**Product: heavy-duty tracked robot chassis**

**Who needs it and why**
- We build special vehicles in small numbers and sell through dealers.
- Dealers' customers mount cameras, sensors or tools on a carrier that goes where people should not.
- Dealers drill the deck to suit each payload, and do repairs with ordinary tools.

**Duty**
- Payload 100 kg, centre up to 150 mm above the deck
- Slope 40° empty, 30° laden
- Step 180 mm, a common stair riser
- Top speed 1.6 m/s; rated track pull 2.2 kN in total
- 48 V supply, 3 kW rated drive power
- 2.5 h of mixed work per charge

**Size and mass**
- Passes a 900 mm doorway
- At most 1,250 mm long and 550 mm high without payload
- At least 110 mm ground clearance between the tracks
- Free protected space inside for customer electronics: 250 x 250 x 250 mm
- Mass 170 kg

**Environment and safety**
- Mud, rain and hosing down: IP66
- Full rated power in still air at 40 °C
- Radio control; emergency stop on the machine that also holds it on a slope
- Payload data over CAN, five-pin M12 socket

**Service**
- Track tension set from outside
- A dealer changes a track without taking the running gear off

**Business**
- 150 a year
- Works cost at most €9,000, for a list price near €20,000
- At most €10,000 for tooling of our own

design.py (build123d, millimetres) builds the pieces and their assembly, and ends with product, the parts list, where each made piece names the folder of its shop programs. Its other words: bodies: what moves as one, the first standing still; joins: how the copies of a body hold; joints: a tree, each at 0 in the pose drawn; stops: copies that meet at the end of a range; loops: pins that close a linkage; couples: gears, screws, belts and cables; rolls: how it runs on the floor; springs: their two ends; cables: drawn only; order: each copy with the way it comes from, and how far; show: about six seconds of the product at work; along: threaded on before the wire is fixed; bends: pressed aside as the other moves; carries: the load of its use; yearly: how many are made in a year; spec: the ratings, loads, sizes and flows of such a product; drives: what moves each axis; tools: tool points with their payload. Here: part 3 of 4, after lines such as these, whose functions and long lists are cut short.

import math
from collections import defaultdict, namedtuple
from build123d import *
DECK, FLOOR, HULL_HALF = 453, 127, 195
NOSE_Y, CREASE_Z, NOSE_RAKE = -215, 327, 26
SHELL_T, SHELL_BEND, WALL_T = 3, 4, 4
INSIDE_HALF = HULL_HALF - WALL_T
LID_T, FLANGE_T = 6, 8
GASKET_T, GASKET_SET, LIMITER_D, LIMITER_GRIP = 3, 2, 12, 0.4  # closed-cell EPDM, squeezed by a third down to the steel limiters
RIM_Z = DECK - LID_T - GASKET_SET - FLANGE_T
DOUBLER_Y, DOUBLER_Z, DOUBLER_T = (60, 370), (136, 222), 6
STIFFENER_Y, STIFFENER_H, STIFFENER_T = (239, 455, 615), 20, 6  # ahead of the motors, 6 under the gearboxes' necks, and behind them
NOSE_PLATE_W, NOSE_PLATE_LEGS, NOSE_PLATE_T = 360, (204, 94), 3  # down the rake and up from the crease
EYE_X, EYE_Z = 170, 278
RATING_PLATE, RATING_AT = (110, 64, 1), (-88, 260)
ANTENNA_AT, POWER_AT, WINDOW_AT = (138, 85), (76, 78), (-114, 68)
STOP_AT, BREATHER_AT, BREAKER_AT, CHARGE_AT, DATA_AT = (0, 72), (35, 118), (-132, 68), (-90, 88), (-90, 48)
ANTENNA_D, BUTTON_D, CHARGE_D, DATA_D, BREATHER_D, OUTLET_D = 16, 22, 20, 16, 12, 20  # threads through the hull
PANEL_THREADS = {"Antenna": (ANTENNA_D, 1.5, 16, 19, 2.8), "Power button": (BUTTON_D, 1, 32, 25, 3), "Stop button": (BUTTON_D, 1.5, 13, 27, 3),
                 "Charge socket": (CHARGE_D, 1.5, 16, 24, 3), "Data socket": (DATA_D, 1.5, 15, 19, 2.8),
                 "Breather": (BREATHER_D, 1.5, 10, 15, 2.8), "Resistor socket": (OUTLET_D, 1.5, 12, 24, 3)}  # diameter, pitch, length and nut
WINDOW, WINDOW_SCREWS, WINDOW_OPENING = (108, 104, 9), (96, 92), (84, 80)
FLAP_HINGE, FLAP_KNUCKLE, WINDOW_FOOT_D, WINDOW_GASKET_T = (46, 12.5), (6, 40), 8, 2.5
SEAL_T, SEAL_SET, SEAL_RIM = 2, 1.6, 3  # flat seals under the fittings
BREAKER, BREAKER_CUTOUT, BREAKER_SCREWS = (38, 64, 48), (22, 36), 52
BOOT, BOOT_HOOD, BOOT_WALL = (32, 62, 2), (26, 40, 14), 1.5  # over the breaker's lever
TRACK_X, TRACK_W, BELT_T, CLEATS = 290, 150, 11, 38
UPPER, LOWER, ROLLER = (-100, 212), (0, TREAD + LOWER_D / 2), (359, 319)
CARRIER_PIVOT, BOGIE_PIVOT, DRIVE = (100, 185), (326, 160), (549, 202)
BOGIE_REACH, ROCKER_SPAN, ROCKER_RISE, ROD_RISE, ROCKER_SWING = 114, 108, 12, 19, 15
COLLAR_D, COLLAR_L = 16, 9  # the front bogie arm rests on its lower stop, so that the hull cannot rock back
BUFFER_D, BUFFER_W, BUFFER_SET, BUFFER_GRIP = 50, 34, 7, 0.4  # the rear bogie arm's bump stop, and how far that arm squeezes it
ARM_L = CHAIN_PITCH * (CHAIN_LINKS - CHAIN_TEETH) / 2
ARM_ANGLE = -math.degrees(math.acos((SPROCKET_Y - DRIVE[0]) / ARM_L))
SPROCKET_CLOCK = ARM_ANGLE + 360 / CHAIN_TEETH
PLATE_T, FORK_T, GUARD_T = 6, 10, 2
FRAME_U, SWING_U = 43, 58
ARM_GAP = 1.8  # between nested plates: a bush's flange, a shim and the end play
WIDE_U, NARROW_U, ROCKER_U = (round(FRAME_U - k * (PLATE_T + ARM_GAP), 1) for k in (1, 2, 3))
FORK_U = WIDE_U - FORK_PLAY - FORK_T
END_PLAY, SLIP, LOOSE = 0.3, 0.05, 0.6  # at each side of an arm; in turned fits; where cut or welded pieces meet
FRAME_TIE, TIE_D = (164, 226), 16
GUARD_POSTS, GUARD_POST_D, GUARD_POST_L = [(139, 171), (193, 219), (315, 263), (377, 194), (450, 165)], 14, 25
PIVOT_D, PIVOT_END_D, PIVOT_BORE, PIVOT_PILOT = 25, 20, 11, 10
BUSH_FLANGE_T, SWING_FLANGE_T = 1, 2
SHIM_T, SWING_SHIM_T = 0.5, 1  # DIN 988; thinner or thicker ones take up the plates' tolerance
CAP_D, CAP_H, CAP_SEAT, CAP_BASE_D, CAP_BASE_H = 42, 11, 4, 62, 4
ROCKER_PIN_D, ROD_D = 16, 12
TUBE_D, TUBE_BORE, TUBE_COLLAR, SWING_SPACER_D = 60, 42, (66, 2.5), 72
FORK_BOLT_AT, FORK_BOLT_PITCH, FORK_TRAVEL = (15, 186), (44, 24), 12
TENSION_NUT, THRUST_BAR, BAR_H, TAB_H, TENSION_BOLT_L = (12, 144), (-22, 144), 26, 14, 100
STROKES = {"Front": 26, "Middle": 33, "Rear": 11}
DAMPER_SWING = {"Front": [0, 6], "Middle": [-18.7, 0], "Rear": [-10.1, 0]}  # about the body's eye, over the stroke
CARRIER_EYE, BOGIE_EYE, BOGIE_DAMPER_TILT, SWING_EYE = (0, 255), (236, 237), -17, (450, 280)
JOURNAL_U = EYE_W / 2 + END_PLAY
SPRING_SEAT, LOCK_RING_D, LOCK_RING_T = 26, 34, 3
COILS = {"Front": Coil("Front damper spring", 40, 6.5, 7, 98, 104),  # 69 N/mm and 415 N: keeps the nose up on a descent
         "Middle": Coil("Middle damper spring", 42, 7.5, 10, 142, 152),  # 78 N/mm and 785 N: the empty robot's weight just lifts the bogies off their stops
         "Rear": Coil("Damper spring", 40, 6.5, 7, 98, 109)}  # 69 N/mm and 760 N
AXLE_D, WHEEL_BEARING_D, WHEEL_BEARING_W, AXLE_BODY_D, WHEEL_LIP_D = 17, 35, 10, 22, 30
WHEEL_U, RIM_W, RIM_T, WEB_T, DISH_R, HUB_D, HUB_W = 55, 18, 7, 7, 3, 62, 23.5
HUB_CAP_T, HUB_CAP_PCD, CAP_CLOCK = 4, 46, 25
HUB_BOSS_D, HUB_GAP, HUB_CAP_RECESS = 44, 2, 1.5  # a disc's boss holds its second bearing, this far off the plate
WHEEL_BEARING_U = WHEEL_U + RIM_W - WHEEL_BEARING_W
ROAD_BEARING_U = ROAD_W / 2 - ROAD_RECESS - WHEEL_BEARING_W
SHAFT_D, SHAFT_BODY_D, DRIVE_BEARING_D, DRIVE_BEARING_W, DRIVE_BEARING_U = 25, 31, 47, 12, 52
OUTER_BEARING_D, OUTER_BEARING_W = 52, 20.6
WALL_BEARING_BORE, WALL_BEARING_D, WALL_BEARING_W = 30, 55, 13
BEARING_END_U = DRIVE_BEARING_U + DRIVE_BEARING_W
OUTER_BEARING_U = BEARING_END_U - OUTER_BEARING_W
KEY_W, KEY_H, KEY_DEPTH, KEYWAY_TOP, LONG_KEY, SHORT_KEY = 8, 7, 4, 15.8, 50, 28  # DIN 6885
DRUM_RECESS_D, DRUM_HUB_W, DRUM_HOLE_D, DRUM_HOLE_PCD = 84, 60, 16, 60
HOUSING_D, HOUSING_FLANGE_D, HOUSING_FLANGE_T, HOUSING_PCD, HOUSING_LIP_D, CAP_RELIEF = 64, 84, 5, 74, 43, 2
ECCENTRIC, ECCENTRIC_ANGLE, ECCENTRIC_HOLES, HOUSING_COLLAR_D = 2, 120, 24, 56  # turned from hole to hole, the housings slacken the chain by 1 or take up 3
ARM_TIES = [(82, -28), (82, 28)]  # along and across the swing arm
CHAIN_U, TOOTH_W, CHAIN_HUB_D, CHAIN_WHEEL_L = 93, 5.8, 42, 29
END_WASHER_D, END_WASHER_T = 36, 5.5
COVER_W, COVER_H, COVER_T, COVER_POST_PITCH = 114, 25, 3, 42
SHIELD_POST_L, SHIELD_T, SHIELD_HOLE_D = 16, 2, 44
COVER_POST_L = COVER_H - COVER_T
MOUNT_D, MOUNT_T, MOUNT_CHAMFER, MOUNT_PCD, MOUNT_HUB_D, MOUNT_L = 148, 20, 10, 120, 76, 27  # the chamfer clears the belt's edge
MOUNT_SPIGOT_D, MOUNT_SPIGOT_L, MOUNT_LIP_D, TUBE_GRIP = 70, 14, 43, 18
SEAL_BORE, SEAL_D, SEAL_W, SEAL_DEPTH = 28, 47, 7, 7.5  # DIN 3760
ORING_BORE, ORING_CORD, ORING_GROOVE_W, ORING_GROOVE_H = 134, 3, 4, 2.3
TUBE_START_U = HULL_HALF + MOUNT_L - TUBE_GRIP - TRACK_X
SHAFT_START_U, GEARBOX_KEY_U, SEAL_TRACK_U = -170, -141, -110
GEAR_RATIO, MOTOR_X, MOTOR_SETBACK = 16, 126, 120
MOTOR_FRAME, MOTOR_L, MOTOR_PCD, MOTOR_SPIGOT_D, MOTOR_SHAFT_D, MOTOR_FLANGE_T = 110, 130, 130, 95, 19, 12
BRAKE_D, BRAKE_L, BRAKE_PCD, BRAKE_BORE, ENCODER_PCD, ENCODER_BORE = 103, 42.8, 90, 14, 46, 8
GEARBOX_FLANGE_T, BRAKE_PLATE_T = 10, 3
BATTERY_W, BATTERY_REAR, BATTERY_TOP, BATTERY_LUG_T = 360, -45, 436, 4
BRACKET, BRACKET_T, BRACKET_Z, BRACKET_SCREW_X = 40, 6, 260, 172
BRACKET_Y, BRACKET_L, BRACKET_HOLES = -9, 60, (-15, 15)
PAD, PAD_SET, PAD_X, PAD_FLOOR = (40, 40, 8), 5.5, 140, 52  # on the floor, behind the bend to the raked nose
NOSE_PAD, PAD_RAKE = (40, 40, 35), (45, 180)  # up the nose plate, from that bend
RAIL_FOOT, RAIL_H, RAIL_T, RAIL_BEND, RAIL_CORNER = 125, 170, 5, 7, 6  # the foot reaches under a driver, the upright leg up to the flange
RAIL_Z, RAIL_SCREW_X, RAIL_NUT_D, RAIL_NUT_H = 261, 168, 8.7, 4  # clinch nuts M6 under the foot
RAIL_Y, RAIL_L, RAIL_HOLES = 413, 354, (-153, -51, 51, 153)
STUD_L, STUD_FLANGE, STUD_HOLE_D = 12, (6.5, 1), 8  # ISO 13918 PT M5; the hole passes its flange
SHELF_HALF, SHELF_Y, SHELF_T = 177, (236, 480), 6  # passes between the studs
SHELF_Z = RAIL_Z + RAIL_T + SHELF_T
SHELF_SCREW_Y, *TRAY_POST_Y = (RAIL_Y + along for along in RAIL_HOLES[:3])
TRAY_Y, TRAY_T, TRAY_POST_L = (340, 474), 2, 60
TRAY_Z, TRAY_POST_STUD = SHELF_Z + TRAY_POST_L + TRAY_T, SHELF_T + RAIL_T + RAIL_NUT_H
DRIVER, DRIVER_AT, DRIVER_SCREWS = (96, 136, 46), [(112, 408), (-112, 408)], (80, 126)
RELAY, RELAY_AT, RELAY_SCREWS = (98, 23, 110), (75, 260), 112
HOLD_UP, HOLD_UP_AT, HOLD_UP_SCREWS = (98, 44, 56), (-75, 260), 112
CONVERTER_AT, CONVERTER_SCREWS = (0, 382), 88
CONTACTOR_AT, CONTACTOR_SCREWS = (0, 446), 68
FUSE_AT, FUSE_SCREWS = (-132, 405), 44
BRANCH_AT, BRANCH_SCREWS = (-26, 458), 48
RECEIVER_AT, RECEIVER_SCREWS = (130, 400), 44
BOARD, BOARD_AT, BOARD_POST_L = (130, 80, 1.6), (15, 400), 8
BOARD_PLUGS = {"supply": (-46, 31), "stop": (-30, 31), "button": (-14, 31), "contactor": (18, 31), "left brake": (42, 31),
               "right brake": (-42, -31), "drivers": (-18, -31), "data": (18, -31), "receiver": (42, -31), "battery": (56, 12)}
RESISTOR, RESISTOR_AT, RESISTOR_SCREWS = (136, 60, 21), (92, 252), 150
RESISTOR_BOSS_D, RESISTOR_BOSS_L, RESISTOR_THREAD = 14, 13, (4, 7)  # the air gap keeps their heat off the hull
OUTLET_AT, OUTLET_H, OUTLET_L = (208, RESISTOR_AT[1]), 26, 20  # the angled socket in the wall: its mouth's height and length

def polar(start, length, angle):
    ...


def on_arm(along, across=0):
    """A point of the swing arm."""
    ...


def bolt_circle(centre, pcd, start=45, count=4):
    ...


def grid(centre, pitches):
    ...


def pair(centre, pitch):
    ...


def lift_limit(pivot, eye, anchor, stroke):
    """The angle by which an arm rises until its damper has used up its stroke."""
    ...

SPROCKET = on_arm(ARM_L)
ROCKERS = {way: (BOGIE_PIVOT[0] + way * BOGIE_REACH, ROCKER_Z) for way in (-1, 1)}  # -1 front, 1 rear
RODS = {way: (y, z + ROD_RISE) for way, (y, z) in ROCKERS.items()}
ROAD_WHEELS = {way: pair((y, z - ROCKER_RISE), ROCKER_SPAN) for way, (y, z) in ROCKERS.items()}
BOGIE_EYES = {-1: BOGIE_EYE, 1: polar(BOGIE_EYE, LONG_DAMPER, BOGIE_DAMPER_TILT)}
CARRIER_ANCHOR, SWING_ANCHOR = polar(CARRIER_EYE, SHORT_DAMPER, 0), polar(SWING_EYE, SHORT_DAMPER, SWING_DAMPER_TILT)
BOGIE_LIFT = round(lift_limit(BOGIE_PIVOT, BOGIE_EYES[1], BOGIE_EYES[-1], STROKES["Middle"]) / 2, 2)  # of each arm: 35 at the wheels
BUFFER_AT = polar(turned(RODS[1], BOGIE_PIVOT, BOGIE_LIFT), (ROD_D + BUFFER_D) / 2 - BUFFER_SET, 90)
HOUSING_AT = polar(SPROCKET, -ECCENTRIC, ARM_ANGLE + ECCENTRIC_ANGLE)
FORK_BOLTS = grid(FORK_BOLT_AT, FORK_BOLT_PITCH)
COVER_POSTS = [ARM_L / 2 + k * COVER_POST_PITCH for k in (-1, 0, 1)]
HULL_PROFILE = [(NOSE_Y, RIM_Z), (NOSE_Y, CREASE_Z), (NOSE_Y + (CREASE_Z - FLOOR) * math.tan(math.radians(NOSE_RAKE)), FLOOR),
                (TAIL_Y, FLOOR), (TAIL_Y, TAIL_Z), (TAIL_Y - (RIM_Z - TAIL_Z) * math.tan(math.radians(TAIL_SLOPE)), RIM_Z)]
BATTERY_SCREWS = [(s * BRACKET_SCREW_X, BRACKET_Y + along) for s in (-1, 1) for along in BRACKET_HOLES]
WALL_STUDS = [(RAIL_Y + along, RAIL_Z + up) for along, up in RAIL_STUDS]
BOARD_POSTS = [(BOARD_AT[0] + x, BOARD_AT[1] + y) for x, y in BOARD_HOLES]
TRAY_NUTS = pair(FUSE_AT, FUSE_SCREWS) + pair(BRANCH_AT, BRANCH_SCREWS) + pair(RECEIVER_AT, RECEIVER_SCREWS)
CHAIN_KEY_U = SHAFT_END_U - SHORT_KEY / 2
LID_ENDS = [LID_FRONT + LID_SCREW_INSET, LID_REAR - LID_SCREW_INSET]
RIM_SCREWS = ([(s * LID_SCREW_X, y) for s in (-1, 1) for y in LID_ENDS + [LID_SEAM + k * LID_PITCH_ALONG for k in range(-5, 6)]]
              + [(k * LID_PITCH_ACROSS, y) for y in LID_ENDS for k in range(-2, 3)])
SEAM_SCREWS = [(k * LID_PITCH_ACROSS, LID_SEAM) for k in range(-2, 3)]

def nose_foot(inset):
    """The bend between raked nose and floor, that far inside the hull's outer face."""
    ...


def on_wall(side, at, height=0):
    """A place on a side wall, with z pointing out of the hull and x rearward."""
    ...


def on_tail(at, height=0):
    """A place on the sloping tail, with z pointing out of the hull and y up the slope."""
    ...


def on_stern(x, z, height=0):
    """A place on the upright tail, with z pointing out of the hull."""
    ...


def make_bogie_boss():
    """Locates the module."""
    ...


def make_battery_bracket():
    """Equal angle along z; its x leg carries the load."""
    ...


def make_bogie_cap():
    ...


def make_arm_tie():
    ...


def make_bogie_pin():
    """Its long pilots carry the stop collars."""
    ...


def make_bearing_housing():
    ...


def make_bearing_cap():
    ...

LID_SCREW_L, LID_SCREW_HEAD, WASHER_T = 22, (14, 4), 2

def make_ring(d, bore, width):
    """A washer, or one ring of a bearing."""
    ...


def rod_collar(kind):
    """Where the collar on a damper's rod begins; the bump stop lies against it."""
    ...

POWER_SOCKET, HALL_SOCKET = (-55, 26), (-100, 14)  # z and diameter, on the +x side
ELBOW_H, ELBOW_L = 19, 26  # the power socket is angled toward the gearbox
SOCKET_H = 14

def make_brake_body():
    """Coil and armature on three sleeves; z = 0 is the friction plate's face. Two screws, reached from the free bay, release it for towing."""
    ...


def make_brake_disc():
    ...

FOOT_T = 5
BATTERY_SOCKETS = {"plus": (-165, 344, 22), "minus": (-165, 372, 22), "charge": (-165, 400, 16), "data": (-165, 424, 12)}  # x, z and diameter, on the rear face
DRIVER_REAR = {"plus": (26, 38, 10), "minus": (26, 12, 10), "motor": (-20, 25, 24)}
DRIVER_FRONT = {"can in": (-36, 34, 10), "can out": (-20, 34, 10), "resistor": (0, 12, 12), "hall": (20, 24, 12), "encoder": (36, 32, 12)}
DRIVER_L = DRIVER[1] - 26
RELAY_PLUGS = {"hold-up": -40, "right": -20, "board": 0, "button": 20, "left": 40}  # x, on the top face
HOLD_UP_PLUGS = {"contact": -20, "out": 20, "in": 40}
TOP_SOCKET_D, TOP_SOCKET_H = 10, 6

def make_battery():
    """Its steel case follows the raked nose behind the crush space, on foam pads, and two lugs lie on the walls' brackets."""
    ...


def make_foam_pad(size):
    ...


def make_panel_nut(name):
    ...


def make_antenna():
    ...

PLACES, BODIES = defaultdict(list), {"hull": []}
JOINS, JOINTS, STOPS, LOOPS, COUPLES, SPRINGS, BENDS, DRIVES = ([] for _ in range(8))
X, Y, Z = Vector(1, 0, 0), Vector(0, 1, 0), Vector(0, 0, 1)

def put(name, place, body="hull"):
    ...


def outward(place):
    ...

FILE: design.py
class Bench:
    """The steps that build one group."""

    def __init__(self, name, *first):
        self.name, self.steps = name, [{"put": list(first)}] if first else []

    def add(self, way, *things, travel=160, **how):
        """Copies or finished groups, which come from that way; gives back the first."""
        groups = [{"group": t.name, "steps": t.steps} for t in things if isinstance(t, Bench)]
        move = {"from": list(way), "travel": travel} if way else {}
        self.steps += groups + [{"put": ["@" + t.name if isinstance(t, Bench) else t for t in things], **move, **how}]
        return things[0]

    def fit(self, name, places, body="hull", travel=60):
        """Screws, nuts and the like, each from the way its z points."""
        return self.add(outward(places[0]), *[put(name, place, body) for place in places], travel=travel)

    def reach_in(self, way, travel, *things, aft=-10):
        """Lowered through the rear hatch, and then moved to its place from that way."""
        return self.add(None, *things, path=[list(way * travel), [0, aft, 0], [0, 0, 330]])

class Module:
    """One track module with its drive. side: 1 on the robot's left, -1 on its right."""

    def __init__(self, name, side):
        self.name, self.side, self.out = name, side, X * side
        self.bench = Bench(f"{name} module")
        self.in_track, self.stop_rods = [], {}

    def body(self, what):
        return "hull" if what == "hull" else f"{self.name} {what}"

    def point(self, u, p):
        return [self.side * (TRACK_X + u), p[0], p[1]]

    def at(self, u, p, way=1, spin=0):
        """A place at u and p, with z outward (way 1) or toward the hull, and x at that angle in the side view."""
        return Location(Plane(origin=self.point(u, p), x_dir=(0, *polar((0, 0), 1, spin)), z_dir=self.out * way))

    def face(self, w, u, p, spin=0):
        """The same on the outer (w = 1) or inner half of the module, with z away from its middle."""
        return self.at(w * u, p, w, spin)

    def plate(self, name, w, u, p, body, thickness=PLATE_T):
        return put(name, self.at(w * (u + thickness / 2), p, self.side) * Pos(0, 0, -thickness / 2), body)

    def hinge(self, what, on, u, p, way=1, **more):
        JOINTS.append({"name": self.body(what), "type": "hinge", "on": on, "moves": self.body(what), "at": self.point(u, p), "axis": [way, 0, 0], **more})
        return self.body(what)

    def bushed(self, name, w, u, p, body, bush, way=1):
        """A plate with its bush pressed in, flange away from the module's middle (way 1) or toward it."""
        plate = self.plate(name, w, u, p, body)
        group = Bench(f"{plate} with bush", plate)
        JOINS.append([group.fit(bush, [self.at(w * (u + PLATE_T * (way > 0)), p, w * way)], body, travel=20), plate, "press"])
        return group

    def shim(self, bench, d, w, u, p, body="hull"):
        """Beside the flange of the bush in a plate at that u."""
        bench.fit(f"Shim {d}", [self.face(w, u + PLATE_T + ARM_GAP - SHIM_T, p)], body)

    def bearing(self, size, place, shaft_body, seat_body):
        return put(f"Bearing {size} inner ring", place, shaft_body), put(f"Bearing {size} outer ring", place, seat_body)

    def damper(self, what, kind, foot, head):
        """foot, head: (body, point, pin) at the eyes of the damper's body and rod. Gives back the finished group, and what meets at the two ends of its stroke."""
        line = (Vector(0, *head[1]) - Vector(0, *foot[1])).normalized()
        place = Location(Plane(origin=self.point(0, foot[1]), x_dir=X.cross(line), z_dir=line))
        case, rod = self.hinge(f"{what} damper", foot[0], 0, foot[1], range=DAMPER_SWING[kind]), self.body(f"{what} damper rod")
        JOINTS.append({"name": rod, "type": "slide", "on": case, "moves": rod, "at": self.point(0, foot[1]), "axis": list(-line), "range": [0, STROKES[kind]]})
        LOOPS.append({"between": [rod, head[0]], "at": self.point(0, head[1]), "axis": [1, 0, 0]})
        halves = put(f"{kind} damper body", place, case), put(f"{kind} damper rod", place, rod)
        bumper = [] if kind == "Rear" else [put(f"{kind} damper bumper", place * Pos(0, 0, rod_collar(kind)), rod)]
        BENDS.extend([rubber, halves[0]] for rubber in bumper)
        seats = place * Pos(0, 0, SPRING_SEAT), place * Pos(0, 0, SPRING_SEAT + COILS[kind].fitted)
        group = Bench(case + " set", *halves, *bumper)
        spring = group.add(line, put(COILS[kind].name, seats[0]), travel=200)
        group.add(-X.cross(line), put(f"{kind} damper retainer", seats[1], rod), travel=50)
        SPRINGS.append({"copy": spring, "from": [case, list(seats[0].position)], "to": [rod, list(seats[1].position)]})
        group.add(-self.out, *[put(pin, self.at(0, p), body) for body, p, pin in (foot, head)], travel=90)
        group.add(self.out, *[put(SLEEVES[pin], self.at(JOURNAL_U, p), body) for body, p, pin in (foot, head)], travel=70)
        return group, [halves, *[(rubber, halves[0]) for rubber in bumper]]

    def stops(self, joint, *pairs):
        """The copies that meet at both ends of its range, or at each."""
        STOPS.extend({"joint": joint["name"], "at": end, "between": list(between)} for end, between in zip(joint["range"], 2 * pairs))

    def end_screws(self, bench, w, u, places, body="hull"):
        """Each draws a plate at that u onto the shoulder of a pin."""
        bench.fit("Flanged screw M8x16", [self.face(w, u + PLATE_T, p) for p in places], body)

    def arm(self, what, pivot, eye, anchor, damper, way):
        self.hinge(what, "hull", 0, pivot, way, range=[0, lift_limit(pivot, eye, anchor, STROKES[damper])])
        return self.body(what), JOINTS[-1]

    def road_wheel(self, number, p, rocker):
        body = self.hinge(f"road wheel {number}", rocker, 0, p)
        wheel = put("Road wheel", self.at(0, p), body)
        group = Bench(body + " set", wheel)
        for w in (-1, 1):
            rings = self.bearing(6003, self.face(w, ROAD_BEARING_U, p), rocker, body)
            group.add(self.out * w, *rings, travel=30)
            JOINS.append([rings[1], wheel, "press"])
            if w < 0:
                group.add(self.out, put("Road axle", self.at(0, p), rocker), travel=60)
        for w in (-1, 1):
            group.fit("Road spacer", [self.face(w, ROAD_BEARING_U + WHEEL_BEARING_W, p)], rocker)
        self.in_track.append((body, wheel))
        return group

    def rocker(self, way, what, arm):
        p, rod = ROCKERS[way], RODS[way]
        # On a level floor a rocker can tilt only once its arm has lifted; the ground moves both.
        body = self.hinge(f"{what} rocker", arm, 0, p, range=[-ROCKER_SWING, ROCKER_SWING], after={self.body("front bogie"): 10, self.body("rear bogie"): 10}, holds_by="load")
        joint, group = JOINTS[-1], Bench(body + " set")
        for w in (-1, 1):
            side = self.bushed("Rocker plate", w, ROCKER_U, p, body, "Rocker bush")
            group.add(self.out * w, side, travel=30)
            if w < 0:
                for k, axle in enumerate(ROAD_WHEELS[way]):
                    group.add(self.out, self.road_wheel(k + way + 2, axle, body), travel=30)
            self.end_screws(group, w, ROCKER_U, ROAD_WHEELS[way], body)
        pins = put(f"{what.title()} stop rod", self.at(0, rod), arm), put(f"{what.title()} rocker pin", self.at(0, p), arm)
        group.add(self.out, *pins, travel=90)
        for w in (-1, 1):
            self.shim(group, ROCKER_PIN_D, w, ROCKER_U, p, arm)
            if way < 0:
                group.fit("Rocker spacer", [self.face(w, NARROW_U, p)], arm)
        self.stops(joint, (side.steps[0]["put"][0], pins[0]))
        self.stop_rods[way] = pins[0]
        return group

    def bogies(self):
        """Two bell cranks on one shaft, the rear one inside the front one, with a damper floating between them.
        The ground lifts them against its spring. As its bump stop is squeezed home, both arms meet the frame, which takes any excess."""
        bench = self.bench
        front, rear = (self.hinge(f"{what} bogie", "hull", 0, BOGIE_PIVOT, way, range=[0, BOGIE_LIFT], after={self.body(f"{other} bogie"): 0}, holds_by="load")
                       for what, other, way in (("front", "rear", -1), ("rear", "front", 1)))
        self.bogie_joints = JOINTS[-2:]
        damper, self.bogie_ends = self.damper("bogie", "Middle", (rear, BOGIE_EYES[1], "Eye pin"), (front, BOGIE_EYES[-1], "Bogie pin"))
        bench.steps.append({"put": [put("Pivot shaft", self.at(0, BOGIE_PIVOT))]})
        for way, what, body, u in ((1, "rear", rear, NARROW_U), (-1, "front", front, WIDE_U)):
            for w in (-1, 1):
                bench.add(self.out * w, self.bushed(f"{what.title()} bogie plate", w, u, BOGIE_PIVOT, body, "Pivot bush"))
                if w < 0:
                    bench.add(self.out, self.rocker(way, what, body))
                    if way > 0:
                        bench.add(self.out, damper)
                self.end_screws(bench, w, u, [ROCKERS[way]] + [BOGIE_EYES[1]] * (way > 0), body)
                bench.fit("Flanged screw M6x16", [self.face(w, u + PLATE_T, RODS[way])], body)
                self.shim(bench, PIVOT_D, w, u, BOGIE_PIVOT)
        for w in (-1, 1):
            self.collar = bench.fit("Stop collar", [self.face(w, WIDE_U + PLATE_T, BOGIE_EYE)], front)

    def carrier(self):
        """The front arm on its shaft, with two idler axles, the tensioner's fork and its damper.
        The fork's bolts are worked from outside, and a spanner reaches the tension screw's head from the side, under the guard."""
        body, joint = self.arm("carrier", CARRIER_PIVOT, CARRIER_EYE, CARRIER_ANCHOR, "Front", -1)
        damper, ends = self.damper("carrier", "Front", (body, CARRIER_EYE, "Carrier pin"), ("hull", CARRIER_ANCHOR, "Frame pin"))
        self.stops(joint, *ends)
        across = lambda p, y: Location(Plane(origin=self.point(0, (p[0] + y, p[1])), x_dir=X, z_dir=-Y))
        fork = Bench(f"{self.name} fork", self.plate("Fork plate", -1, FORK_U, UPPER, body, FORK_T))
        fork.add(self.out, put("Upper axle", self.at(0, UPPER), body), put("Thrust bar", across(THRUST_BAR, FORK_T / 2), body),
                 *[put("Fork tube", self.at(0, p), body) for p in FORK_BOLTS])
        fork.add(self.out, self.plate("Fork plate", 1, FORK_U, UPPER, body, FORK_T))
        group = Bench(body + " set", put("Pivot shaft", self.at(0, CARRIER_PIVOT)))
        for w in (-1, 1):
            group.add(self.out * w, self.bushed("Carrier plate", w, WIDE_U, CARRIER_PIVOT, body, "Pivot bush"))
            if w < 0:
                group.add(self.out, put("Lower axle", self.at(0, LOWER), body), put("Tension nut", across(TENSION_NUT, FORK_T / 2), body))
                group.add(self.out, fork)
                group.add(self.out, damper)
            self.end_screws(group, w, WIDE_U, [CARRIER_EYE], body)
            self.shim(group, PIVOT_D, w, WIDE_U, CARRIER_PIVOT)
        group.add(-self.out, self.plate("Nut plate", -1, WIDE_U + PLATE_T, FORK_BOLT_AT, body, FORK_T), travel=30)
        group.fit("Washer M10", [self.at(WIDE_U + PLATE_T, p) for p in FORK_BOLTS], body)
        group.fit("Socket screw M10x100", [self.at(WIDE_U + PLATE_T + WASHER_T, p) for p in FORK_BOLTS], body, travel=120)
        group.fit("Tension bolt", [across(THRUST_BAR, FORK_T / 2 + TENSION_BOLT_L) * Rot(180, 0, 0)], body, travel=120)
        return group

    def frame(self):
        bench = self.bench
        # The rear arm's full lift lengthens the track's path by 0.7%. The cord then pulls 2.9 kN, which gives the arm a rising rate.
        swing, self.lift = self.arm("swing arm", DRIVE, SWING_EYE, SWING_ANCHOR, "Rear", 1)
        bench.add(-self.out, self.plate("Side plate", -1, FRAME_U, BOGIE_PIVOT, "hull"))
        bench.add(self.out, put("Roller axle", self.at(0, ROLLER)), put("Frame tie", self.at(0, FRAME_TIE)))
        tie = put("Frame tie", self.at(0, BUFFER_AT))
        bump_stop = Bench(f"{self.name} bump stop", tie)
        buffer = bump_stop.fit("Bogie buffer", [self.at(-BUFFER_W / 2, BUFFER_AT)], travel=70)
        JOINS.append([buffer, tie, "press"])
        bench.add(self.out, bump_stop)
        bench.add(self.out, self.carrier())
        bench.add(self.out, self.damper("swing", "Rear", ("hull", SWING_ANCHOR, "Frame pin"), (swing, SWING_EYE, "Swing pin"))[0])
        self.side_plate = bench.add(self.out, self.plate("Side plate", 1, FRAME_U, BOGIE_PIVOT, "hull"))
        self.stops(self.bogie_joints[0], (self.collar, self.side_plate))
        self.stops(self.bogie_joints[1], self.bogie_ends[0], (buffer, self.stop_rods[1]))
        for w in (-1, 1):
            self.end_screws(bench, w, FRAME_U, (CARRIER_ANCHOR, SWING_ANCHOR, FRAME_TIE, BUFFER_AT))
            self.end_screws(bench, w, WIDE_U + COLLAR_L, [BOGIE_EYE], self.body("front bogie"))

    def keys(self, bench, length, u, p, spins, body):
        for spin in spins:
            bench.fit(f"Key 8x7x{length}", [self.at(u, p, 1, spin) * Location((SHAFT_D / 2 - KEY_DEPTH, 0, 0), (0, 90, 0))], body, travel=5)

    def drive_tube(self, shaft_body):
        """Both bearings are pressed on by their inner rings, and slide into their bores. The seal goes in last, over a sleeve that covers the keyway."""
        wall = HULL_HALF - TRACK_X
        mount, shaft = put("Drive mount", self.at(wall, DRIVE)), put("Drive shaft", self.at(0, DRIVE, 1, ARM_ANGLE), shaft_body)
        group, spindle = Bench(f"{self.name} drive tube", mount), Bench(f"{self.name} drive shaft with bearing", shaft)
        inner = self.bearing(6006, self.at(TUBE_START_U, DRIVE, -1), shaft_body, "hull")
        spindle.add(-self.out, *inner, travel=100)
        group.add(self.out, spindle, travel=120)
        tube = group.add(self.out, put("Drive tube", self.at(0, DRIVE)), travel=200)
        outer = self.bearing(3205, self.at(OUTER_BEARING_U, DRIVE), shaft_body, "hull")
        group.add(self.out, *outer, travel=60)
        clip = group.fit("Circlip", [self.at(BEARING_END_U, DRIVE)])
        seal = group.add(-self.out, put("Shaft seal", self.at(wall - MOUNT_SPIGOT_L + SEAL_DEPTH - SEAL_W, DRIVE)), travel=80)  # its sprung lip faces the water
        JOINS.extend([[tube, mount, "press"], [inner[0], shaft, "press"], [outer[0], shaft, "press"], [clip, tube, "snap"], [seal, mount, "press"]])
        group.fit("O-ring", [self.at(wall + ORING_GROOVE_H / 2, DRIVE, -1)], travel=100)
        self.keys(group, LONG_KEY, GEARBOX_KEY_U, DRIVE, [ARM_ANGLE], shaft_body)
        return group

    def sprocket(self, body):
        """The 6005 is pressed onto the bare shaft by its inner ring. The blind cap is then pressed onto its outer ring, which stands on a tube over the shaft."""
        arm, shaft = self.body("swing arm"), put("Sprocket shaft", self.at(0, SPROCKET, 1, SPROCKET_CLOCK), body)
        group = Bench(body + " set", shaft)
        rings = self.bearing(6005, self.face(-1, DRIVE_BEARING_U, SPROCKET), body, arm)
        group.add(-self.out, *rings, travel=40)
        cap = group.fit("Bearing cap", [self.face(-1, SWING_U + PLATE_T, HOUSING_AT, ARM_ANGLE + ECCENTRIC_ANGLE)], arm)
        JOINS.extend([[rings[1], cap, "press"], [rings[0], shaft, "press"]])
        self.keys(group, LONG_KEY, 0, SPROCKET, (SPROCKET_CLOCK, SPROCKET_CLOCK + 180), body)
        return group, shaft

    def swing_side(self, w, sprocket, shaft, spindle=None):
        """A swing plate with its eccentric and bearing; the inner one comes on the sprocket's shaft. A spanner reaches the outer eccentric's screws behind the chain shield.
        A stud in the shaft's end thread draws the 3205 on by its inner ring, so that no force goes through the 6005."""
        arm, outer, spin = self.body("swing arm"), SWING_U + PLATE_T, ARM_ANGLE + ECCENTRIC_ANGLE
        side = self.bushed("Swing plate", w, SWING_U, DRIVE, arm, "Swing bush", -1)
        housing = side.add(-self.out, spindle, travel=200) if w < 0 else side.fit("Bearing housing", [self.face(w, outer, HOUSING_AT, spin)], arm)
        screw = "Hexagon screw" if w > 0 else "Button screw"
        side.fit(f"{screw} M5x10", [self.face(w, outer + HOUSING_FLANGE_T, p, a) for p, a in zip(bolt_circle(HOUSING_AT, HOUSING_PCD, spin + 45), 2 * (spin + 45, spin + 135))], arm)
        if w > 0:
            rings = self.bearing(3205, self.face(w, OUTER_BEARING_U, SPROCKET), sprocket, arm)
            side.add(-self.out, *rings, travel=40)
            JOINS.extend([[rings[1], housing, "press"], [rings[0], shaft, "press"]])
        return side

    def swing_arm(self):
        """Drive tube, rear arm, sprocket and chain."""
        bench, arm, outer = self.bench, self.body("swing arm"), SWING_U + PLATE_T
        turning, sprocket = self.hinge("drive shaft", "hull", 0, DRIVE), self.hinge("sprocket", arm, 0, SPROCKET)
        tube, (spindle, shaft) = self.drive_tube(turning), self.sprocket(sprocket)
        ties = [on_arm(*p) for p in ARM_TIES]
        spacer = lambda w: put("Swing spacer", self.face(w, FRAME_U + PLATE_T, DRIVE))
        shim = lambda w: put(f"Shim {TUBE_D}", self.face(w, SWING_U - SWING_FLANGE_T - END_PLAY - SWING_SHIM_T, DRIVE))
        for thing in (self.swing_side(-1, sprocket, shaft, spindle), shim(-1), spacer(-1)):
            tube.add(self.out, thing, travel=200)
        bench.add(-self.out, tube, travel=200)
        self.drum = bench.add(self.out, put("Sprocket drum", self.at(0, SPROCKET, self.side, SPROCKET_CLOCK), sprocket))
        bench.fit("Drum sleeve", [self.at(DRUM_HUB_W / 2, SPROCKET)], sprocket, travel=80)
        lower, upper = (put("Arm tie", self.at(0, p), arm) for p in ties)
        bench.add(self.out, lower, upper)
        self.stops(self.lift, (upper, self.side_plate), (lower, self.side_plate))
        for thing in (spacer(1), shim(1), self.swing_side(1, sprocket, shaft)):
            bench.add(self.out, thing)
        for w in (-1, 1):
            self.end_screws(bench, w, SWING_U, (*ties, SWING_EYE), arm)
        wheels, ends = [], ((SPROCKET, SPROCKET_CLOCK, sprocket), (DRIVE, ARM_ANGLE, turning))
        for p, spin, body in ends:
            bench.fit("Chain wheel sleeve", [self.at(BEARING_END_U, p)], body)
            self.keys(bench, SHORT_KEY, CHAIN_KEY_U, p, (spin, spin + 180), body)
        bench.fit("Shield post", [self.at(outer, on_arm(along)) for along in COVER_POSTS], arm)
        bench.add(self.out, self.plate("Chain shield", 1, outer + SHIELD_POST_L, DRIVE, arm, SHIELD_T), travel=60)
        for p, spin, body in ends:
            wheels.append(bench.add(self.out, put("Chain wheel", self.at(CHAIN_U, p, -1, spin), body), travel=50))
            bench.fit("End washer", [self.at(CHAIN_U + TOOTH_W / 2, p)], body)
            bench.fit("Countersunk screw M6x20", [self.at(CHAIN_U + TOOTH_W / 2 + END_WASHER_T, p)], body)
        bench.fit("Cover post", [self.at(outer + SHIELD_POST_L + SHIELD_T, on_arm(along)) for along in COVER_POSTS], arm)
        chain = bench.add(None, put("Chain", self.at(CHAIN_U, DRIVE, 1, ARM_ANGLE), arm), in_place="wound")
        COUPLES.append({"follows": turning, "drive": sprocket, "between": wheels[::-1], "belt": chain})

    def idlers(self, what, disc, spacer, plate, p, carrier):
        """A pair of discs; each end screw clamps two bearings, two spacers and a plate against the axle's shoulder."""
        inner = plate + HUB_GAP
        for w, half in ((-1, "inner"), (1, "outer")):
            body = self.hinge(f"{half} {what}", carrier, w * (inner + WHEEL_BEARING_U + WHEEL_BEARING_W) / 2, p)
            wheel = put(disc, self.face(w, WHEEL_U, p, CAP_CLOCK), body)
            group = Bench(body + " set", wheel)
            for way, u in ((-1, inner), (1, WHEEL_BEARING_U)):
                rings = self.bearing(6003, self.face(w, u, p), carrier, body)
                group.add(self.out * w * way, *rings, travel=30)
                JOINS.append([rings[1], wheel, "press"])
                if way < 0:
                    group.fit(spacer, [self.face(w, inner + WHEEL_BEARING_W, p)], carrier)
            self.bench.fit("Roller spacer", [self.face(w, plate, p)], carrier)
            self.bench.add(self.out * w, group, travel=60)
            self.bench.fit("Flanged screw M10x20", [self.face(w, WHEEL_BEARING_U + WHEEL_BEARING_W, p)], carrier)
            self.bench.fit("Hub cap", [self.face(w, WHEEL_U + HUB_W, p, CAP_CLOCK)], body)
            self.bench.fit("Countersunk screw M4x12", [self.face(w, WHEEL_U + HUB_W + HUB_CAP_T, s) for s in bolt_circle(p, HUB_CAP_PCD, CAP_CLOCK + 45)], body)
            self.in_track.append((body, wheel))

    def track(self):
        """The belt goes on before the six idler discs, while it has slack to lift its lugs over sprocket and road wheels; the discs then slide in beside the lugs.
        In the field, with guard and chain cover off and the fork drawn back, only the three outer discs come off."""
        return self.bench.add(None, put("Track", self.at(0, (0, 0), self.side)), in_place="wound")

    def build(self):
        self.bogies()
        self.frame()
        self.swing_arm()
        belt = self.track()
        self.idlers("top roller", "Top roller", "Roller spacer", FRAME_U + PLATE_T, ROLLER, "hull")
        self.idlers("upper idler", "Upper idler", "Upper spacer", FORK_U + FORK_T, UPPER, self.body("carrier"))
        self.idlers("lower idler", "Lower idler", "Lower spacer", WIDE_U + PLATE_T, LOWER, self.body("carrier"))
        self.bench.fit("Guard post", [self.at(FRAME_U + PLATE_T, p) for p in GUARD_POSTS])
        COUPLES.extend({"follows": body, "drive": self.body("sprocket"), "between": [wheel, self.drum], "belt": belt} for body, wheel in self.in_track)

    def resistor(self, robot):
        """On the outside of the wall, before the module covers it."""
        at = lambda p, height: on_wall(self.side, p, height)
        robot.fit(f"Flat seal {OUTLET_D}", [at(OUTLET_AT, (SEAL_SET - SEAL_T) / 2)], travel=20)
        robot.fit("Resistor socket", [at(OUTLET_AT, 0)], travel=30)
        robot.reach_in(-self.out, 70, put("Resistor socket nut", at(OUTLET_AT, -WALL_T) * Rot(180, 0, 0)), aft=30)
        robot.fit("Braking resistor", [at(RESISTOR_AT, RESISTOR_BOSS_L)], travel=40)
        robot.fit("Socket screw M4x10", [at(p, RESISTOR_BOSS_L + FOOT_T) for p in pair(RESISTOR_AT, RESISTOR_SCREWS)])

    def mount(self, robot):
        """Bolts the module to the hull, and closes guard and chain cover."""
        outer, arm = FRAME_U + PLATE_T, self.body("swing arm")
        robot.add(self.out, self.bench)
        robot.add(self.out, put("Carrier cap", self.at(outer, CARRIER_PIVOT)), put("Bogie cap", self.at(outer, BOGIE_PIVOT)))
        robot.fit("Socket screw M10x130", [self.at(outer + CAP_SEAT, p) for p in (CARRIER_PIVOT, BOGIE_PIVOT)], travel=180)
        robot.add(self.out, self.plate("Guard", 1, outer + GUARD_POST_L, (0, 0), "hull", GUARD_T))
        robot.fit("Button screw M6x12", [self.at(outer + GUARD_POST_L + GUARD_T, p) for p in GUARD_POSTS])
        cover = SWING_U + PLATE_T + SHIELD_POST_L + SHIELD_T + COVER_POST_L + COVER_T
        robot.add(self.out, put("Chain cover", self.at(cover, on_arm(ARM_L / 2), -1, ARM_ANGLE), arm))
        robot.fit("Button screw M6x12", [self.at(cover, on_arm(along)) for along in COVER_POSTS], arm)

    def geared_motor(self, robot):
        """Built on the bench, lowered through the rear hatch on a hoist and pushed onto the drive shaft."""
        wall, output, rotor = INSIDE_HALF - TRACK_X, self.body("drive shaft"), self.body("motor")
        self.motor = motor = Location(Plane(origin=(self.side * MOTOR_X, DRIVE[0] - MOTOR_SETBACK, DRIVE[1]), x_dir=-self.out, z_dir=Y))
        brake = motor * Location((0, 0, -MOTOR_L - BRAKE_PLATE_T), (180, 0, 0))
        encoder = brake * Pos(0, 0, BRAKE_L)
        JOINTS.append({"name": rotor, "type": "hinge", "on": "hull", "moves": rotor, "at": list(motor.position), "axis": [0, 1, 0]})
        gears = put("Gearbox input", motor, rotor), put("Gearbox output", self.at(wall, DRIVE, 1, ARM_ANGLE), output)
        group = Bench(f"{self.name} geared motor", put("Gearbox case", self.at(wall, DRIVE)), *gears)
        machine = put("Motor case", motor), put("Motor rotor", motor, rotor)
        group.add(-Y, *machine, travel=60)
        group.fit("Socket screw M8x25", [motor * Location((*p, -MOTOR_FLANGE_T), (180, 0, 0)) for p in bolt_circle((0, 0), MOTOR_PCD)], travel=140)
        group.add(-Y, put("Brake plate", brake * Pos(0, 0, -BRAKE_PLATE_T)), put("Brake body", brake), put("Brake disc", brake, rotor), travel=80)
        group.fit("Socket screw M5x55", [encoder * Pos(*p, 0) for p in bolt_circle((0, 0), BRAKE_PCD, 60, 3)], travel=80)
        group.add(-Y, put("Encoder case", encoder), disc := put("Encoder disc", encoder, rotor), travel=30)
        JOINS.append([disc, machine[1], "press"])
        group.fit("Socket screw M3x8", [encoder * Pos(*p, 3) for p in bolt_circle((0, 0), ENCODER_PCD, 90, 2)])
        robot.reach_in(-self.out, 73, group)
        robot.reach_in(-self.out, 132, *[put("Socket screw M8x25", self.at(wall - GEARBOX_FLANGE_T, p, -1)) for p in bolt_circle(DRIVE, MOUNT_PCD)])
        COUPLES.append({"follows": rotor, "drive": output, "ratio": self.side * GEAR_RATIO, "between": list(gears), "unit": True})
        # 5.7 N m rated and 14 N m peak at the motor, 16:1, 90% through gearbox and chain.
        # Rated torque holds to 2500 rpm, 1.2 m/s; at the top speed of 3300 rpm, 1.6 m/s, the sprocket has 62 N m.
        DRIVES.append({"joint": self.body("sprocket"), "by": list(machine), "rated": 82, "peak": 200, "speed": 1235, "brake": True})


def under_flange(p):
    return put("Cap nut M6", Location((*p, RIM_Z), (180, 0, 0)))


def weld_hull():
    shell = put("Hull shell", Location())
    hull = Bench("hull weldment", shell)
    side_view = lambda x: Location(Plane(origin=(x, 0, 0), x_dir=Y, z_dir=X))
    ribs = [put("Floor stiffener", Location(Plane(origin=(0, y + STIFFENER_T / 2, FLOOR + SHELL_T), x_dir=X, z_dir=-Y))) for y in STIFFENER_Y]
    hull.add(X, *ribs, travel=400)
    JOINS.extend([rib, shell, "weld"] for rib in ribs)
    crease = polar(HULL_PROFILE[1], SHELL_T / math.cos(math.radians(NOSE_RAKE) / 2), NOSE_RAKE / 2)
    nose = hull.add(Y, put("Nose plate", Location((0, *crease), (NOSE_RAKE - 90, 0, 0))), travel=40)
    JOINS.append([nose, shell, "weld"])  # stitched along its edges
    eyes = [put("Eye boss", on_stern(s * EYE_X, EYE_Z, -SHELL_T)) for s in (-1, 1)]
    hull.add(-Y, *eyes, travel=40)
    corners = [put("Window boss", on_tail(at, -SHELL_T)) for at in grid(WINDOW_AT, WINDOW_SCREWS)]
    hull.add(-outward(on_tail(WINDOW_AT)), *corners, travel=20)
    JOINS.extend([part, shell, "weld"] for part in eyes + corners)  # all round, so that no thread leads into the hull
    walls = []
    for s in (1, -1):
        wall = put("Side wall", side_view(s * (INSIDE_HALF + WALL_T / 2) - WALL_T / 2))
        side = Bench(f"{wall} with bosses", wall)
        doubler = side.add(X * -s, put("Wall doubler", side_view(s * (INSIDE_HALF - DOUBLER_T / 2) - DOUBLER_T / 2)), travel=20)
        bosses = [put(name, Location(Plane(origin=(s * HULL_HALF, *p), z_dir=X * s))) for name, p in (("Carrier boss", CARRIER_PIVOT), ("Bogie boss", BOGIE_PIVOT))]
        posts = [put("Resistor boss", on_wall(s, p, RESISTOR_BOSS_L)) for p in pair(RESISTOR_AT, RESISTOR_SCREWS)]
        side.add(X * s, *bosses, *posts, travel=30)
        bracket = put("Battery bracket", Location(Plane(origin=(s * INSIDE_HALF, BRACKET_Y, BRACKET_Z), x_dir=X * -s, z_dir=Y * s)))
        studs = [put("Weld stud", on_wall(s, p, -WALL_T) * Rot(180, 0, 0)) for p in WALL_STUDS]
        side.add(X * -s, bracket, *studs, travel=30)
        hull.add(X * s, side, travel=60)
        JOINS.extend([part, wall, "weld"] for part in (doubler, *bosses, *posts, bracket, shell))  # TIG; the outer seams run all round
        JOINS.extend([stud, wall, "weld"] for stud in studs)  # by capacitor discharge, through a template: no hole, and no mark outside
        JOINS.extend([boss, doubler, "weld"] for boss in bosses)
        walls.append(wall)
    flange = put("Top flange", Pos(0, 0, RIM_Z))
    rim, nuts = Bench("flange with seam nuts", flange), [under_flange(p) for p in SEAM_SCREWS]
    rim.add(-Z, *nuts, travel=20)
    JOINS.extend([nut, flange, "weld"] for nut in nuts)
    hull.add(Z, rim, travel=30)
    JOINS.extend([flange, part, "weld"] for part in (shell, *walls))
    return hull, shell, nose

def fit_rails(robot):
    """Each rail's upright leg is bedded on the wall in thermal paste, and drawn to it by the nuts."""
    for s in (1, -1):
        rail = put("Shelf rail", Location(Plane(origin=(s * INSIDE_HALF, RAIL_Y, RAIL_Z), x_dir=X * -s, z_dir=Z)))
        group = Bench(f"{rail} with nuts", rail)
        nuts = [put("Clinch nut M6", Location((s * RAIL_SCREW_X, y, RAIL_Z), (180, 0, 0))) for y in (SHELF_SCREW_Y, *TRAY_POST_Y)]
        group.add(-Z, *nuts, travel=20)
        JOINS.extend([nut, rail, "press"] for nut in nuts)
        robot.add(None, group, path=[[-s * (STUD_L + 3), 0, 1], [0, 0, 330]])  # down through the rear hatch, and onto the studs with its clinch nuts clear of the motor
        robot.fit("Flange nut M5", [on_wall(s, p, -WALL_T - RAIL_T) * Rot(180, 0, 0) for p in WALL_STUDS], travel=20)


def fit_tail(robot, shell):
    inside = lambda at: on_tail(at, -SHELL_T) * Rot(180, 0, 0)
    inward, sunk = outward(inside((0, 0))), (SEAL_SET - SEAL_T) / 2
    for name, at, *parts in (("Antenna", ANTENNA_AT), ("Power button", POWER_AT, "Power button cap"), ("Stop button", STOP_AT, "Stop button head"),
                             ("Charge socket", CHARGE_AT), ("Data socket", DATA_AT), ("Breather", BREATHER_AT)):
        robot.fit(f"Flat seal {PANEL_THREADS[name][0]}", [on_tail(at, sunk)], travel=20)
        robot.add(outward(on_tail(at)), *[put(part, on_tail(at)) for part in (name, *parts)], travel=50)
        robot.reach_in(inward, 80, put(f"{name} nut", inside(at)))
    robot.reach_in(inward, 80, put("Stop button contacts", on_tail(STOP_AT)))
    robot.reach_in(inward, 80, put("Breaker", on_tail(BREAKER_AT, -SHELL_T)))
    robot.fit("Breaker boot", [on_tail(BREAKER_AT)], travel=30)
    robot.fit("Socket screw M3x10", [on_tail((BREAKER_AT[0], BREAKER_AT[1] + s * BREAKER_SCREWS / 2), BOOT[2]) for s in (-1, 1)])
    robot.fit("Window gasket", [on_tail(WINDOW_AT, (SEAL_SET - WINDOW_GASKET_T) / 2)], travel=30)
    window = put("Window frame", on_tail(WINDOW_AT)), put("Window flap", on_tail(WINDOW_AT, WINDOW[2]), "window flap")
    robot.add(outward(on_tail(WINDOW_AT)), *window, travel=40)
    JOINTS.append({"name": "window flap", "type": "hinge", "on": "hull", "moves": "window flap", "at": list((on_tail(WINDOW_AT) * Pos(0, *FLAP_HINGE)).position),
                   "axis": [1, 0, 0], "range": [0, 90], "holds_by": "hand"})
    STOPS.extend({"joint": "window flap", "at": end, "between": list(window)} for end in JOINTS[-1]["range"])
    robot.fit("Button screw M4x16", [on_tail(at, WINDOW[2]) for at in grid(WINDOW_AT, WINDOW_SCREWS)], travel=30)
    robot.fit("Towing eye", [on_stern(s * EYE_X, EYE_Z) * Rot(0, 0, 90) for s in (-1, 1)])
    JOINS.append([robot.fit("Rating plate", [on_stern(*RATING_AT)]), shell, "glue"])


def fit_equipment(robot):
    def screw_down(bench, name, at, z, holes):
        bench.add(Z, put(name, Pos(*at, z)), travel=80)
        bench.fit("Socket screw M4x10", [Pos(*p, z + FOOT_T) for p in holes], travel=80)

    shelf = Bench("power shelf", put("Shelf", Pos(0, 0, SHELF_Z - SHELF_T)))
    for at in DRIVER_AT:
        screw_down(shelf, "Motor driver", at, SHELF_Z, grid(at, DRIVER_SCREWS))  # on thermal paste
    screw_down(shelf, "Converter", CONVERTER_AT, SHELF_Z, pair(CONVERTER_AT, CONVERTER_SCREWS))
    screw_down(shelf, "Contactor", CONTACTOR_AT, SHELF_Z, pair(CONTACTOR_AT, CONTACTOR_SCREWS))
    screw_down(shelf, "Safety relay", RELAY_AT, SHELF_Z, pair(RELAY_AT, RELAY_SCREWS))
    screw_down(shelf, "Hold-up module", HOLD_UP_AT, SHELF_Z, pair(HOLD_UP_AT, HOLD_UP_SCREWS))
    robot.add(Z, shelf, travel=200)  # on thermal paste, over all that it covers of the rails' feet
    robot.fit("Button screw M6x16", [Pos(s * RAIL_SCREW_X, SHELF_SCREW_Y, SHELF_Z) for s in (-1, 1)], travel=200)
    posts = [(s * RAIL_SCREW_X, y) for s in (-1, 1) for y in TRAY_POST_Y]
    robot.fit("Tray post", [Pos(*p, SHELF_Z) for p in posts], travel=200)

    plate = put("Control tray", Pos(0, 0, TRAY_Z - TRAY_T))
    tray = Bench("control tray", plate)
    nuts = [put("Clinch nut M4", Location((*p, TRAY_Z - TRAY_T), (180, 0, 0))) for p in TRAY_NUTS]
    studs = [put("Board standoff", Pos(*p, TRAY_Z - TRAY_T)) for p in BOARD_POSTS]
    tray.add(-Z, *nuts, *studs, travel=20)
    JOINS.extend([part, plate, "press"] for part in nuts + studs)
    screw_down(tray, "Fuse holder", FUSE_AT, TRAY_Z, pair(FUSE_AT, FUSE_SCREWS))
    screw_down(tray, "Branch fuse", BRANCH_AT, TRAY_Z, pair(BRANCH_AT, BRANCH_SCREWS))
    screw_down(tray, "Receiver", RECEIVER_AT, TRAY_Z, pair(RECEIVER_AT, RECEIVER_SCREWS))
    tray.add(Z, put("Controller board", Pos(*BOARD_AT, BOARD_Z)), travel=30)
    tray.fit("Socket screw M3x8", [Pos(*p, BOARD_Z + BOARD[2]) for p in BOARD_POSTS])
    robot.add(Z, tray, travel=140)
    robot.fit("Button screw M6x12", [Pos(*p, TRAY_Z) for p in posts], travel=140)


def fit_battery(robot, shell, nose):
    for name, base, inset, angle, tilt, places in (("Battery pad", shell, SHELL_T, 0, 0, [PAD_FLOOR]),
                                                   ("Nose pad", nose, SHELL_T + NOSE_PLATE_T, 90 + NOSE_RAKE, NOSE_RAKE - 90, PAD_RAKE)):
        pads = [put(name, Location((s * PAD_X, *polar(nose_foot(inset), along, angle)), (tilt, 0, 0))) for s in (-1, 1) for along in places]
        robot.add(Z, *pads, travel=20)
        JOINS.extend([foam, base, "glue"] for foam in pads)
    robot.add(Z, put("Battery", Location()), travel=340)
    robot.fit("Button screw M6x12", [Pos(*p, BRACKET_Z + BRACKET_T + BATTERY_LUG_T) for p in BATTERY_SCREWS], travel=200)


def close_lids(robot):
    robot.add(Z, put("Lid gasket", Pos(0, 0, RIM_Z + FLANGE_T - (GASKET_T - GASKET_SET) / 2)), travel=20)
    robot.fit("Gasket limiter", [Pos(*p, RIM_Z + FLANGE_T) for p in RIM_SCREWS + SEAM_SCREWS], travel=20)
    robot.add(Z, put("Front lid", Pos(0, 0, DECK - LID_T)), travel=20)
    robot.add(Z, put("Rear lid", Pos(0, 0, DECK - LID_T)), travel=20)
    robot.add(Y, *[under_flange(p) for p in RIM_SCREWS if p[1] == LID_ENDS[1]], travel=30)  # held in the spanner above the sloping tail
    robot.fit("Lid screw", [Pos(*p, DECK) for p in RIM_SCREWS + SEAM_SCREWS])
    robot.add(-Z, *[under_flange(p) for p in RIM_SCREWS if p[1] < LID_ENDS[1]], travel=20)


SLEEVES = {"Eye pin": "Eye spacer", "Carrier pin": "Wide sleeve", "Bogie pin": "Wide sleeve", "Frame pin": "Frame sleeve", "Swing pin": "Swing sleeve"}
BOARD_Z = TRAY_Z - TRAY_T + BOARD_POST_L

ROBOT = Bench("robot")
WELDMENT, SHELL, NOSE = weld_hull()
ROBOT.add(Z, WELDMENT, travel=10)
MODULES = [Module("left", 1), Module("right", -1)]
for module in MODULES:
    module.build()
    module.resistor(ROBOT)
    module.mount(ROBOT)
    module.geared_motor(ROBOT)
fit_rails(ROBOT)
fit_tail(ROBOT, SHELL)
fit_equipment(ROBOT)
fit_battery(ROBOT, SHELL, NOSE)
close_lids(ROBOT)


# ---------------------------------------------------------------- wiring

MAINS, HEAVY, PHASES, CHARGE, LIGHT, SIGNAL = 11, 8, 12, 7, 4, 4  # 35 mm2; 16 mm2; 3 x 6 mm2; 2 x 2.5 mm2; 2 x 0.75 mm2; screened pairs
OVERHEAD = 385  # where the harness crosses the board


def cable(d, colour, *corners):
    """Straight runs between corners, bent at a little over three diameters."""
    corners = [Vector(c) for c in corners]
    ways = [(b - a).normalized() for a, b in zip(corners, corners[1:])]
    stations = [(corners[0], ways[0])]
    for corner, before, after in zip(corners[1:], ways, ways[1:]):
        lead = 3.3 * d * math.tan(math.radians(before.get_angle(after)) / 2)
        stations += [(corner - before * lead, before), (corner + after * lead, after)]
    stations.append((corners[-1], ways[-1]))
    return {"d": d, "finish": f"{colour} plastic", "through": [["hull", list(point), list(way)] for point, way in stations]}


def lead_out(point, way, length):
    """A terminal, and the first corner in front of it; its plug or lug lies on the straight between them."""
    return [Vector(point), Vector(point) + way * length]


def lead_in(point, way, length):
    return lead_out(point, way, length)[::-1]


def wire_robot():
    battery = lambda name: Vector(BATTERY_SOCKETS[name][0], BATTERY_REAR + SOCKET_H, BATTERY_SOCKETS[name][1])
    stud = lambda at, name: Vector(at[0] + DRIVER_REAR[name][0], at[1] + DRIVER_L / 2 + SOCKET_H, SHELF_Z + DRIVER_REAR[name][1])
    socket = lambda at, name: Vector(at[0] + DRIVER_FRONT[name][0], at[1] - DRIVER_L / 2 - 4, SHELF_Z + DRIVER_FRONT[name][1])
    plug = lambda name, z=OVERHEAD: lead_out((BOARD_AT[0] + BOARD_PLUGS[name][0], BOARD_AT[1] + BOARD_PLUGS[name][1], BOARD_Z + BOARD[2]), Z, z - BOARD_Z - BOARD[2])
    tail = lambda at, depth, length: lead_in(on_tail(at, -depth).position, -outward(on_tail(at)), length)
    fuse = lambda end: Vector(FUSE_AT[0], FUSE_AT[1] + end * 40, TRAY_Z + 14)
    branch = lambda end: Vector(BRANCH_AT[0] + end * 10, BRANCH_AT[1] + 13, TRAY_Z + 9)
    receiver = lambda end: Vector(RECEIVER_AT[0], RECEIVER_AT[1] + end * 31, TRAY_Z + 9)
    contactor = lambda x, z: Vector(CONTACTOR_AT[0] + x, CONTACTOR_AT[1] + 33, SHELF_Z + z)
    converter = lambda x: Vector(CONVERTER_AT[0] + x, CONVERTER_AT[1] - 36, SHELF_Z + 14)
    on_top = lambda at, size, x, z: [Vector(at[0] + x, at[1], SHELF_Z + size[2] + TOP_SOCKET_H), Vector(at[0] + x, at[1], z)]
    relay = lambda name, z: on_top(RELAY_AT, RELAY, RELAY_PLUGS[name], z)
    hold_up = lambda name, z: on_top(HOLD_UP_AT, HOLD_UP, HOLD_UP_PLUGS[name], z)

    left, right = DRIVER_AT
    breaker_out = on_tail((BREAKER_AT[0] + 6, BREAKER_AT[1] - 20), -SHELL_T - BREAKER[2] - 7).position
    stop_terminal = on_tail((STOP_AT[0], STOP_AT[1] + 19), -40).position
    cables = [
        cable(MAINS, "red", *lead_out(battery("plus"), Y, 265), *lead_in(fuse(-1), -Y, 60)),
        cable(MAINS, "red", *lead_out(fuse(1), Y, 45), *tail((BREAKER_AT[0], BREAKER_AT[1] + 20), SHELL_T + BREAKER[2] + 10, 47)),
        cable(MAINS, "red", *lead_out(breaker_out, X, 76), (-14, 560, 332), *lead_in(contactor(-14, 38), Y, 42)),
        cable(HEAVY, "red", *lead_out(contactor(14, 38), Y, 60), *lead_in(stud(left, "plus"), Y, 60)),
        cable(HEAVY, "red", *lead_out(contactor(14, 38), Y, 78), *lead_in(stud(right, "plus"), Y, 78)),
        cable(MAINS, "black", *lead_out(battery("minus"), Y, 583), (-165, 552, 280), *lead_in(stud(right, "minus"), Y, 73)),
        cable(HEAVY, "black", *lead_out(stud(right, "minus"), Y, 60), *lead_in(stud(left, "minus"), Y, 60)),
        cable(CHARGE, "orange", *lead_out(battery("charge"), Y, 483), (CHARGE_AT[0], 540, 400), *tail(CHARGE_AT, 16, 40)),
        cable(LIGHT, "red", *lead_out(contactor(-14, 38), Y, 30), *lead_in(branch(1), Y, 38)),
        cable(LIGHT, "red", *lead_out(branch(-1), Y, 34), (-55, 505, 300), (-55, 314, 300), *lead_in(converter(-28), -Y, 32)),
        cable(LIGHT, "black", *lead_out(stud(right, "minus"), Y, 30), (-56, 509, 286), (-56, 314, 286), *lead_in(converter(-28), -Y, 32)),
        cable(LIGHT, "red", *lead_out(converter(28), -Y, 30), (28, 316, 360), *hold_up("in", 360)[::-1]),
        cable(LIGHT, "red", *hold_up("out", 372), (-31, 380, 372), *plug("supply", 372)[::-1]),
        cable(SIGNAL, "yellow", *hold_up("contact", 404), *relay("hold-up", 404)[::-1]),
        cable(LIGHT, "yellow", *relay("button", 410), (20, 520, 410), stop_terminal + Vector(0, -12.5, 21.65), stop_terminal),
        cable(CHARGE, "yellow", *relay("board", 416), *plug("stop", 416)[::-1]),
        cable(SIGNAL, "violet", *lead_out(battery("data"), Y, 360), *plug("battery", BATTERY_SOCKETS["data"][1])[::-1]),
        cable(LIGHT, "green", *plug("button"), (POWER_AT[0], 540, 368), *tail(POWER_AT, 32, 35)),
        cable(LIGHT, "brown", *plug("contactor", 372), (33, 512, 372), (33, 512, 286), *lead_in(contactor(0, 14), Y, 33)),
        cable(SIGNAL, "grey", *plug("receiver", 375), (90, 330, 375), (130, 330, 375), *lead_in(receiver(-1), -Y, 39)),
        cable(3, "black", *lead_out(receiver(1), Y, 60), *tail(ANTENNA_AT, 16, 35)),
        cable(SIGNAL, "violet", *plug("data", 404), (-40, 500, 404), (-60, 600, 366), *tail(DATA_AT, 15, 26)),
        cable(SIGNAL, "violet", *plug("drivers", 396), (-148, 304, 396), *lead_in(socket(right, "can in"), -Y, 43)),
        cable(SIGNAL, "violet", *lead_out(socket(right, "can out"), -Y, 50), (-132, 297, 334), (76, 297, 334), *lead_in(socket(left, "can in"), -Y, 50)),
    ]
    for module, at in zip(MODULES, DRIVER_AT):
        s, inward = module.side, -module.out
        on_motor = lambda x, z: (module.motor * Pos(x, 0, z)).position
        power, hall = on_motor(MOTOR_FRAME / 2 + ELBOW_H, POWER_SOCKET[0] + ELBOW_L), on_motor(MOTOR_FRAME / 2 + SOCKET_H, HALL_SOCKET[0])
        brake, encoder = on_motor(BRAKE_D / 2 + 6, -MOTOR_L - BRAKE_PLATE_T - 26), on_motor(28, -MOTOR_L - BRAKE_PLATE_T - BRAKE_L - 11)
        outside = [on_wall(s, (y, OUTLET_AT[1]), OUTLET_H).position for y in (RESISTOR_AT[0] + RESISTOR[0] / 2 + 2, OUTLET_AT[0] - OUTLET_L)]
        barrel = on_wall(s, OUTLET_AT, -PANEL_THREADS["Resistor socket"][2]).position
        cables += [
            cable(PHASES, "orange", *lead_out(stud(at, "motor"), Y, 148), *lead_in(power, Y, 227)),
            cable(HEAVY, "white", *outside),
            cable(CHARGE, "white", *lead_out(barrel + Y * 3, inward, 26), (s * 157, 230, 292), (s * 157, 284, 282), *lead_in(socket(at, "resistor"), -Y, 24)),
            cable(SIGNAL, "yellow", *lead_out(barrel - Y * 4, inward, 30), (s * 153, 204, 412), (s * 153, RELAY_AT[1], 412), *relay(module.name, 412)[::-1]),
            cable(SIGNAL, "grey", *lead_out(hall, inward, 53), (s * 4, 304, 250), (s * 4, 304, 296), *lead_in(socket(at, "hall"), -Y, 43)),
            cable(SIGNAL, "grey", *lead_out(encoder, inward, 82), (s * 16, 297, 235), (s * 16, 297, 304), *lead_in(socket(at, "encoder"), -Y, 50)),
            cable(LIGHT, "blue", *lead_out(brake, inward, 44), (s * 24, 290, 235), (s * 24, 290, 380), *plug(f"{module.name} brake", 380)[::-1]),
        ]
    return cables


# ---------------------------------------------------------------- the robot

def copies(name, piece):
    return [place * piece for place in PLACES[name]]


if __name__ == "__main__":
    assembly = Compound(children=[
        *copies("Antenna", make_antenna()),  # Antenna
        *copies("Antenna nut", make_panel_nut("Antenna")),  # Antenna nut
        *copies("Arm tie", make_arm_tie()),  # Arm tie
        *copies("Battery", make_battery()),  # Battery
        *copies("Battery bracket", make_battery_bracket()),  # Battery bracket
        *copies("Battery pad", make_foam_pad(PAD)),  # Battery pad
        *copies("Bearing 3205 inner ring", make_ring(34, SHAFT_D, OUTER_BEARING_W)),  # Bearing 3205 inner ring
        *copies("Bearing 3205 outer ring", make_ring(OUTER_BEARING_D, 34.5, OUTER_BEARING_W)),  # Bearing 3205 outer ring
        *copies("Bearing 6003 inner ring", make_ring(22.8, AXLE_D, WHEEL_BEARING_W)),  # Bearing 6003 inner ring
        *copies("Bearing 6003 outer ring", make_ring(WHEEL_BEARING_D, 23.3, WHEEL_BEARING_W)),  # Bearing 6003 outer ring
        *copies("Bearing 6005 inner ring", make_ring(32, SHAFT_D, DRIVE_BEARING_W)),  # Bearing 6005 inner ring
        *copies("Bearing 6005 outer ring", make_ring(DRIVE_BEARING_D, 32.5, DRIVE_BEARING_W)),  # Bearing 6005 outer ring
        *copies("Bearing 6006 inner ring", make_ring(38, WALL_BEARING_BORE, WALL_BEARING_W)),  # Bearing 6006 inner ring
        *copies("Bearing 6006 outer ring", make_ring(WALL_BEARING_D, 38.5, WALL_BEARING_W)),  # Bearing 6006 outer ring
        *copies("Bearing cap", make_bearing_cap()),  # Bearing cap
        *copies("Bearing housing", make_bearing_housing()),  # Bearing housing
        *copies("Board standoff", make_ring(4.2, 3, BOARD_POST_L)),  # Board standoff
        *copies("Bogie boss", make_bogie_boss()),  # Bogie boss
        *copies("Bogie buffer", make_ring(BUFFER_D, TIE_D - BUFFER_GRIP, BUFFER_W)),  # Bogie buffer
        *copies("Bogie cap", make_bogie_cap()),  # Bogie cap
        *copies("Bogie pin", make_bogie_pin()),  # Bogie pin
        *copies("Brake body", make_brake_body()),  # Brake body
        *copies("Brake disc", make_brake_disc()),  # Brake disc
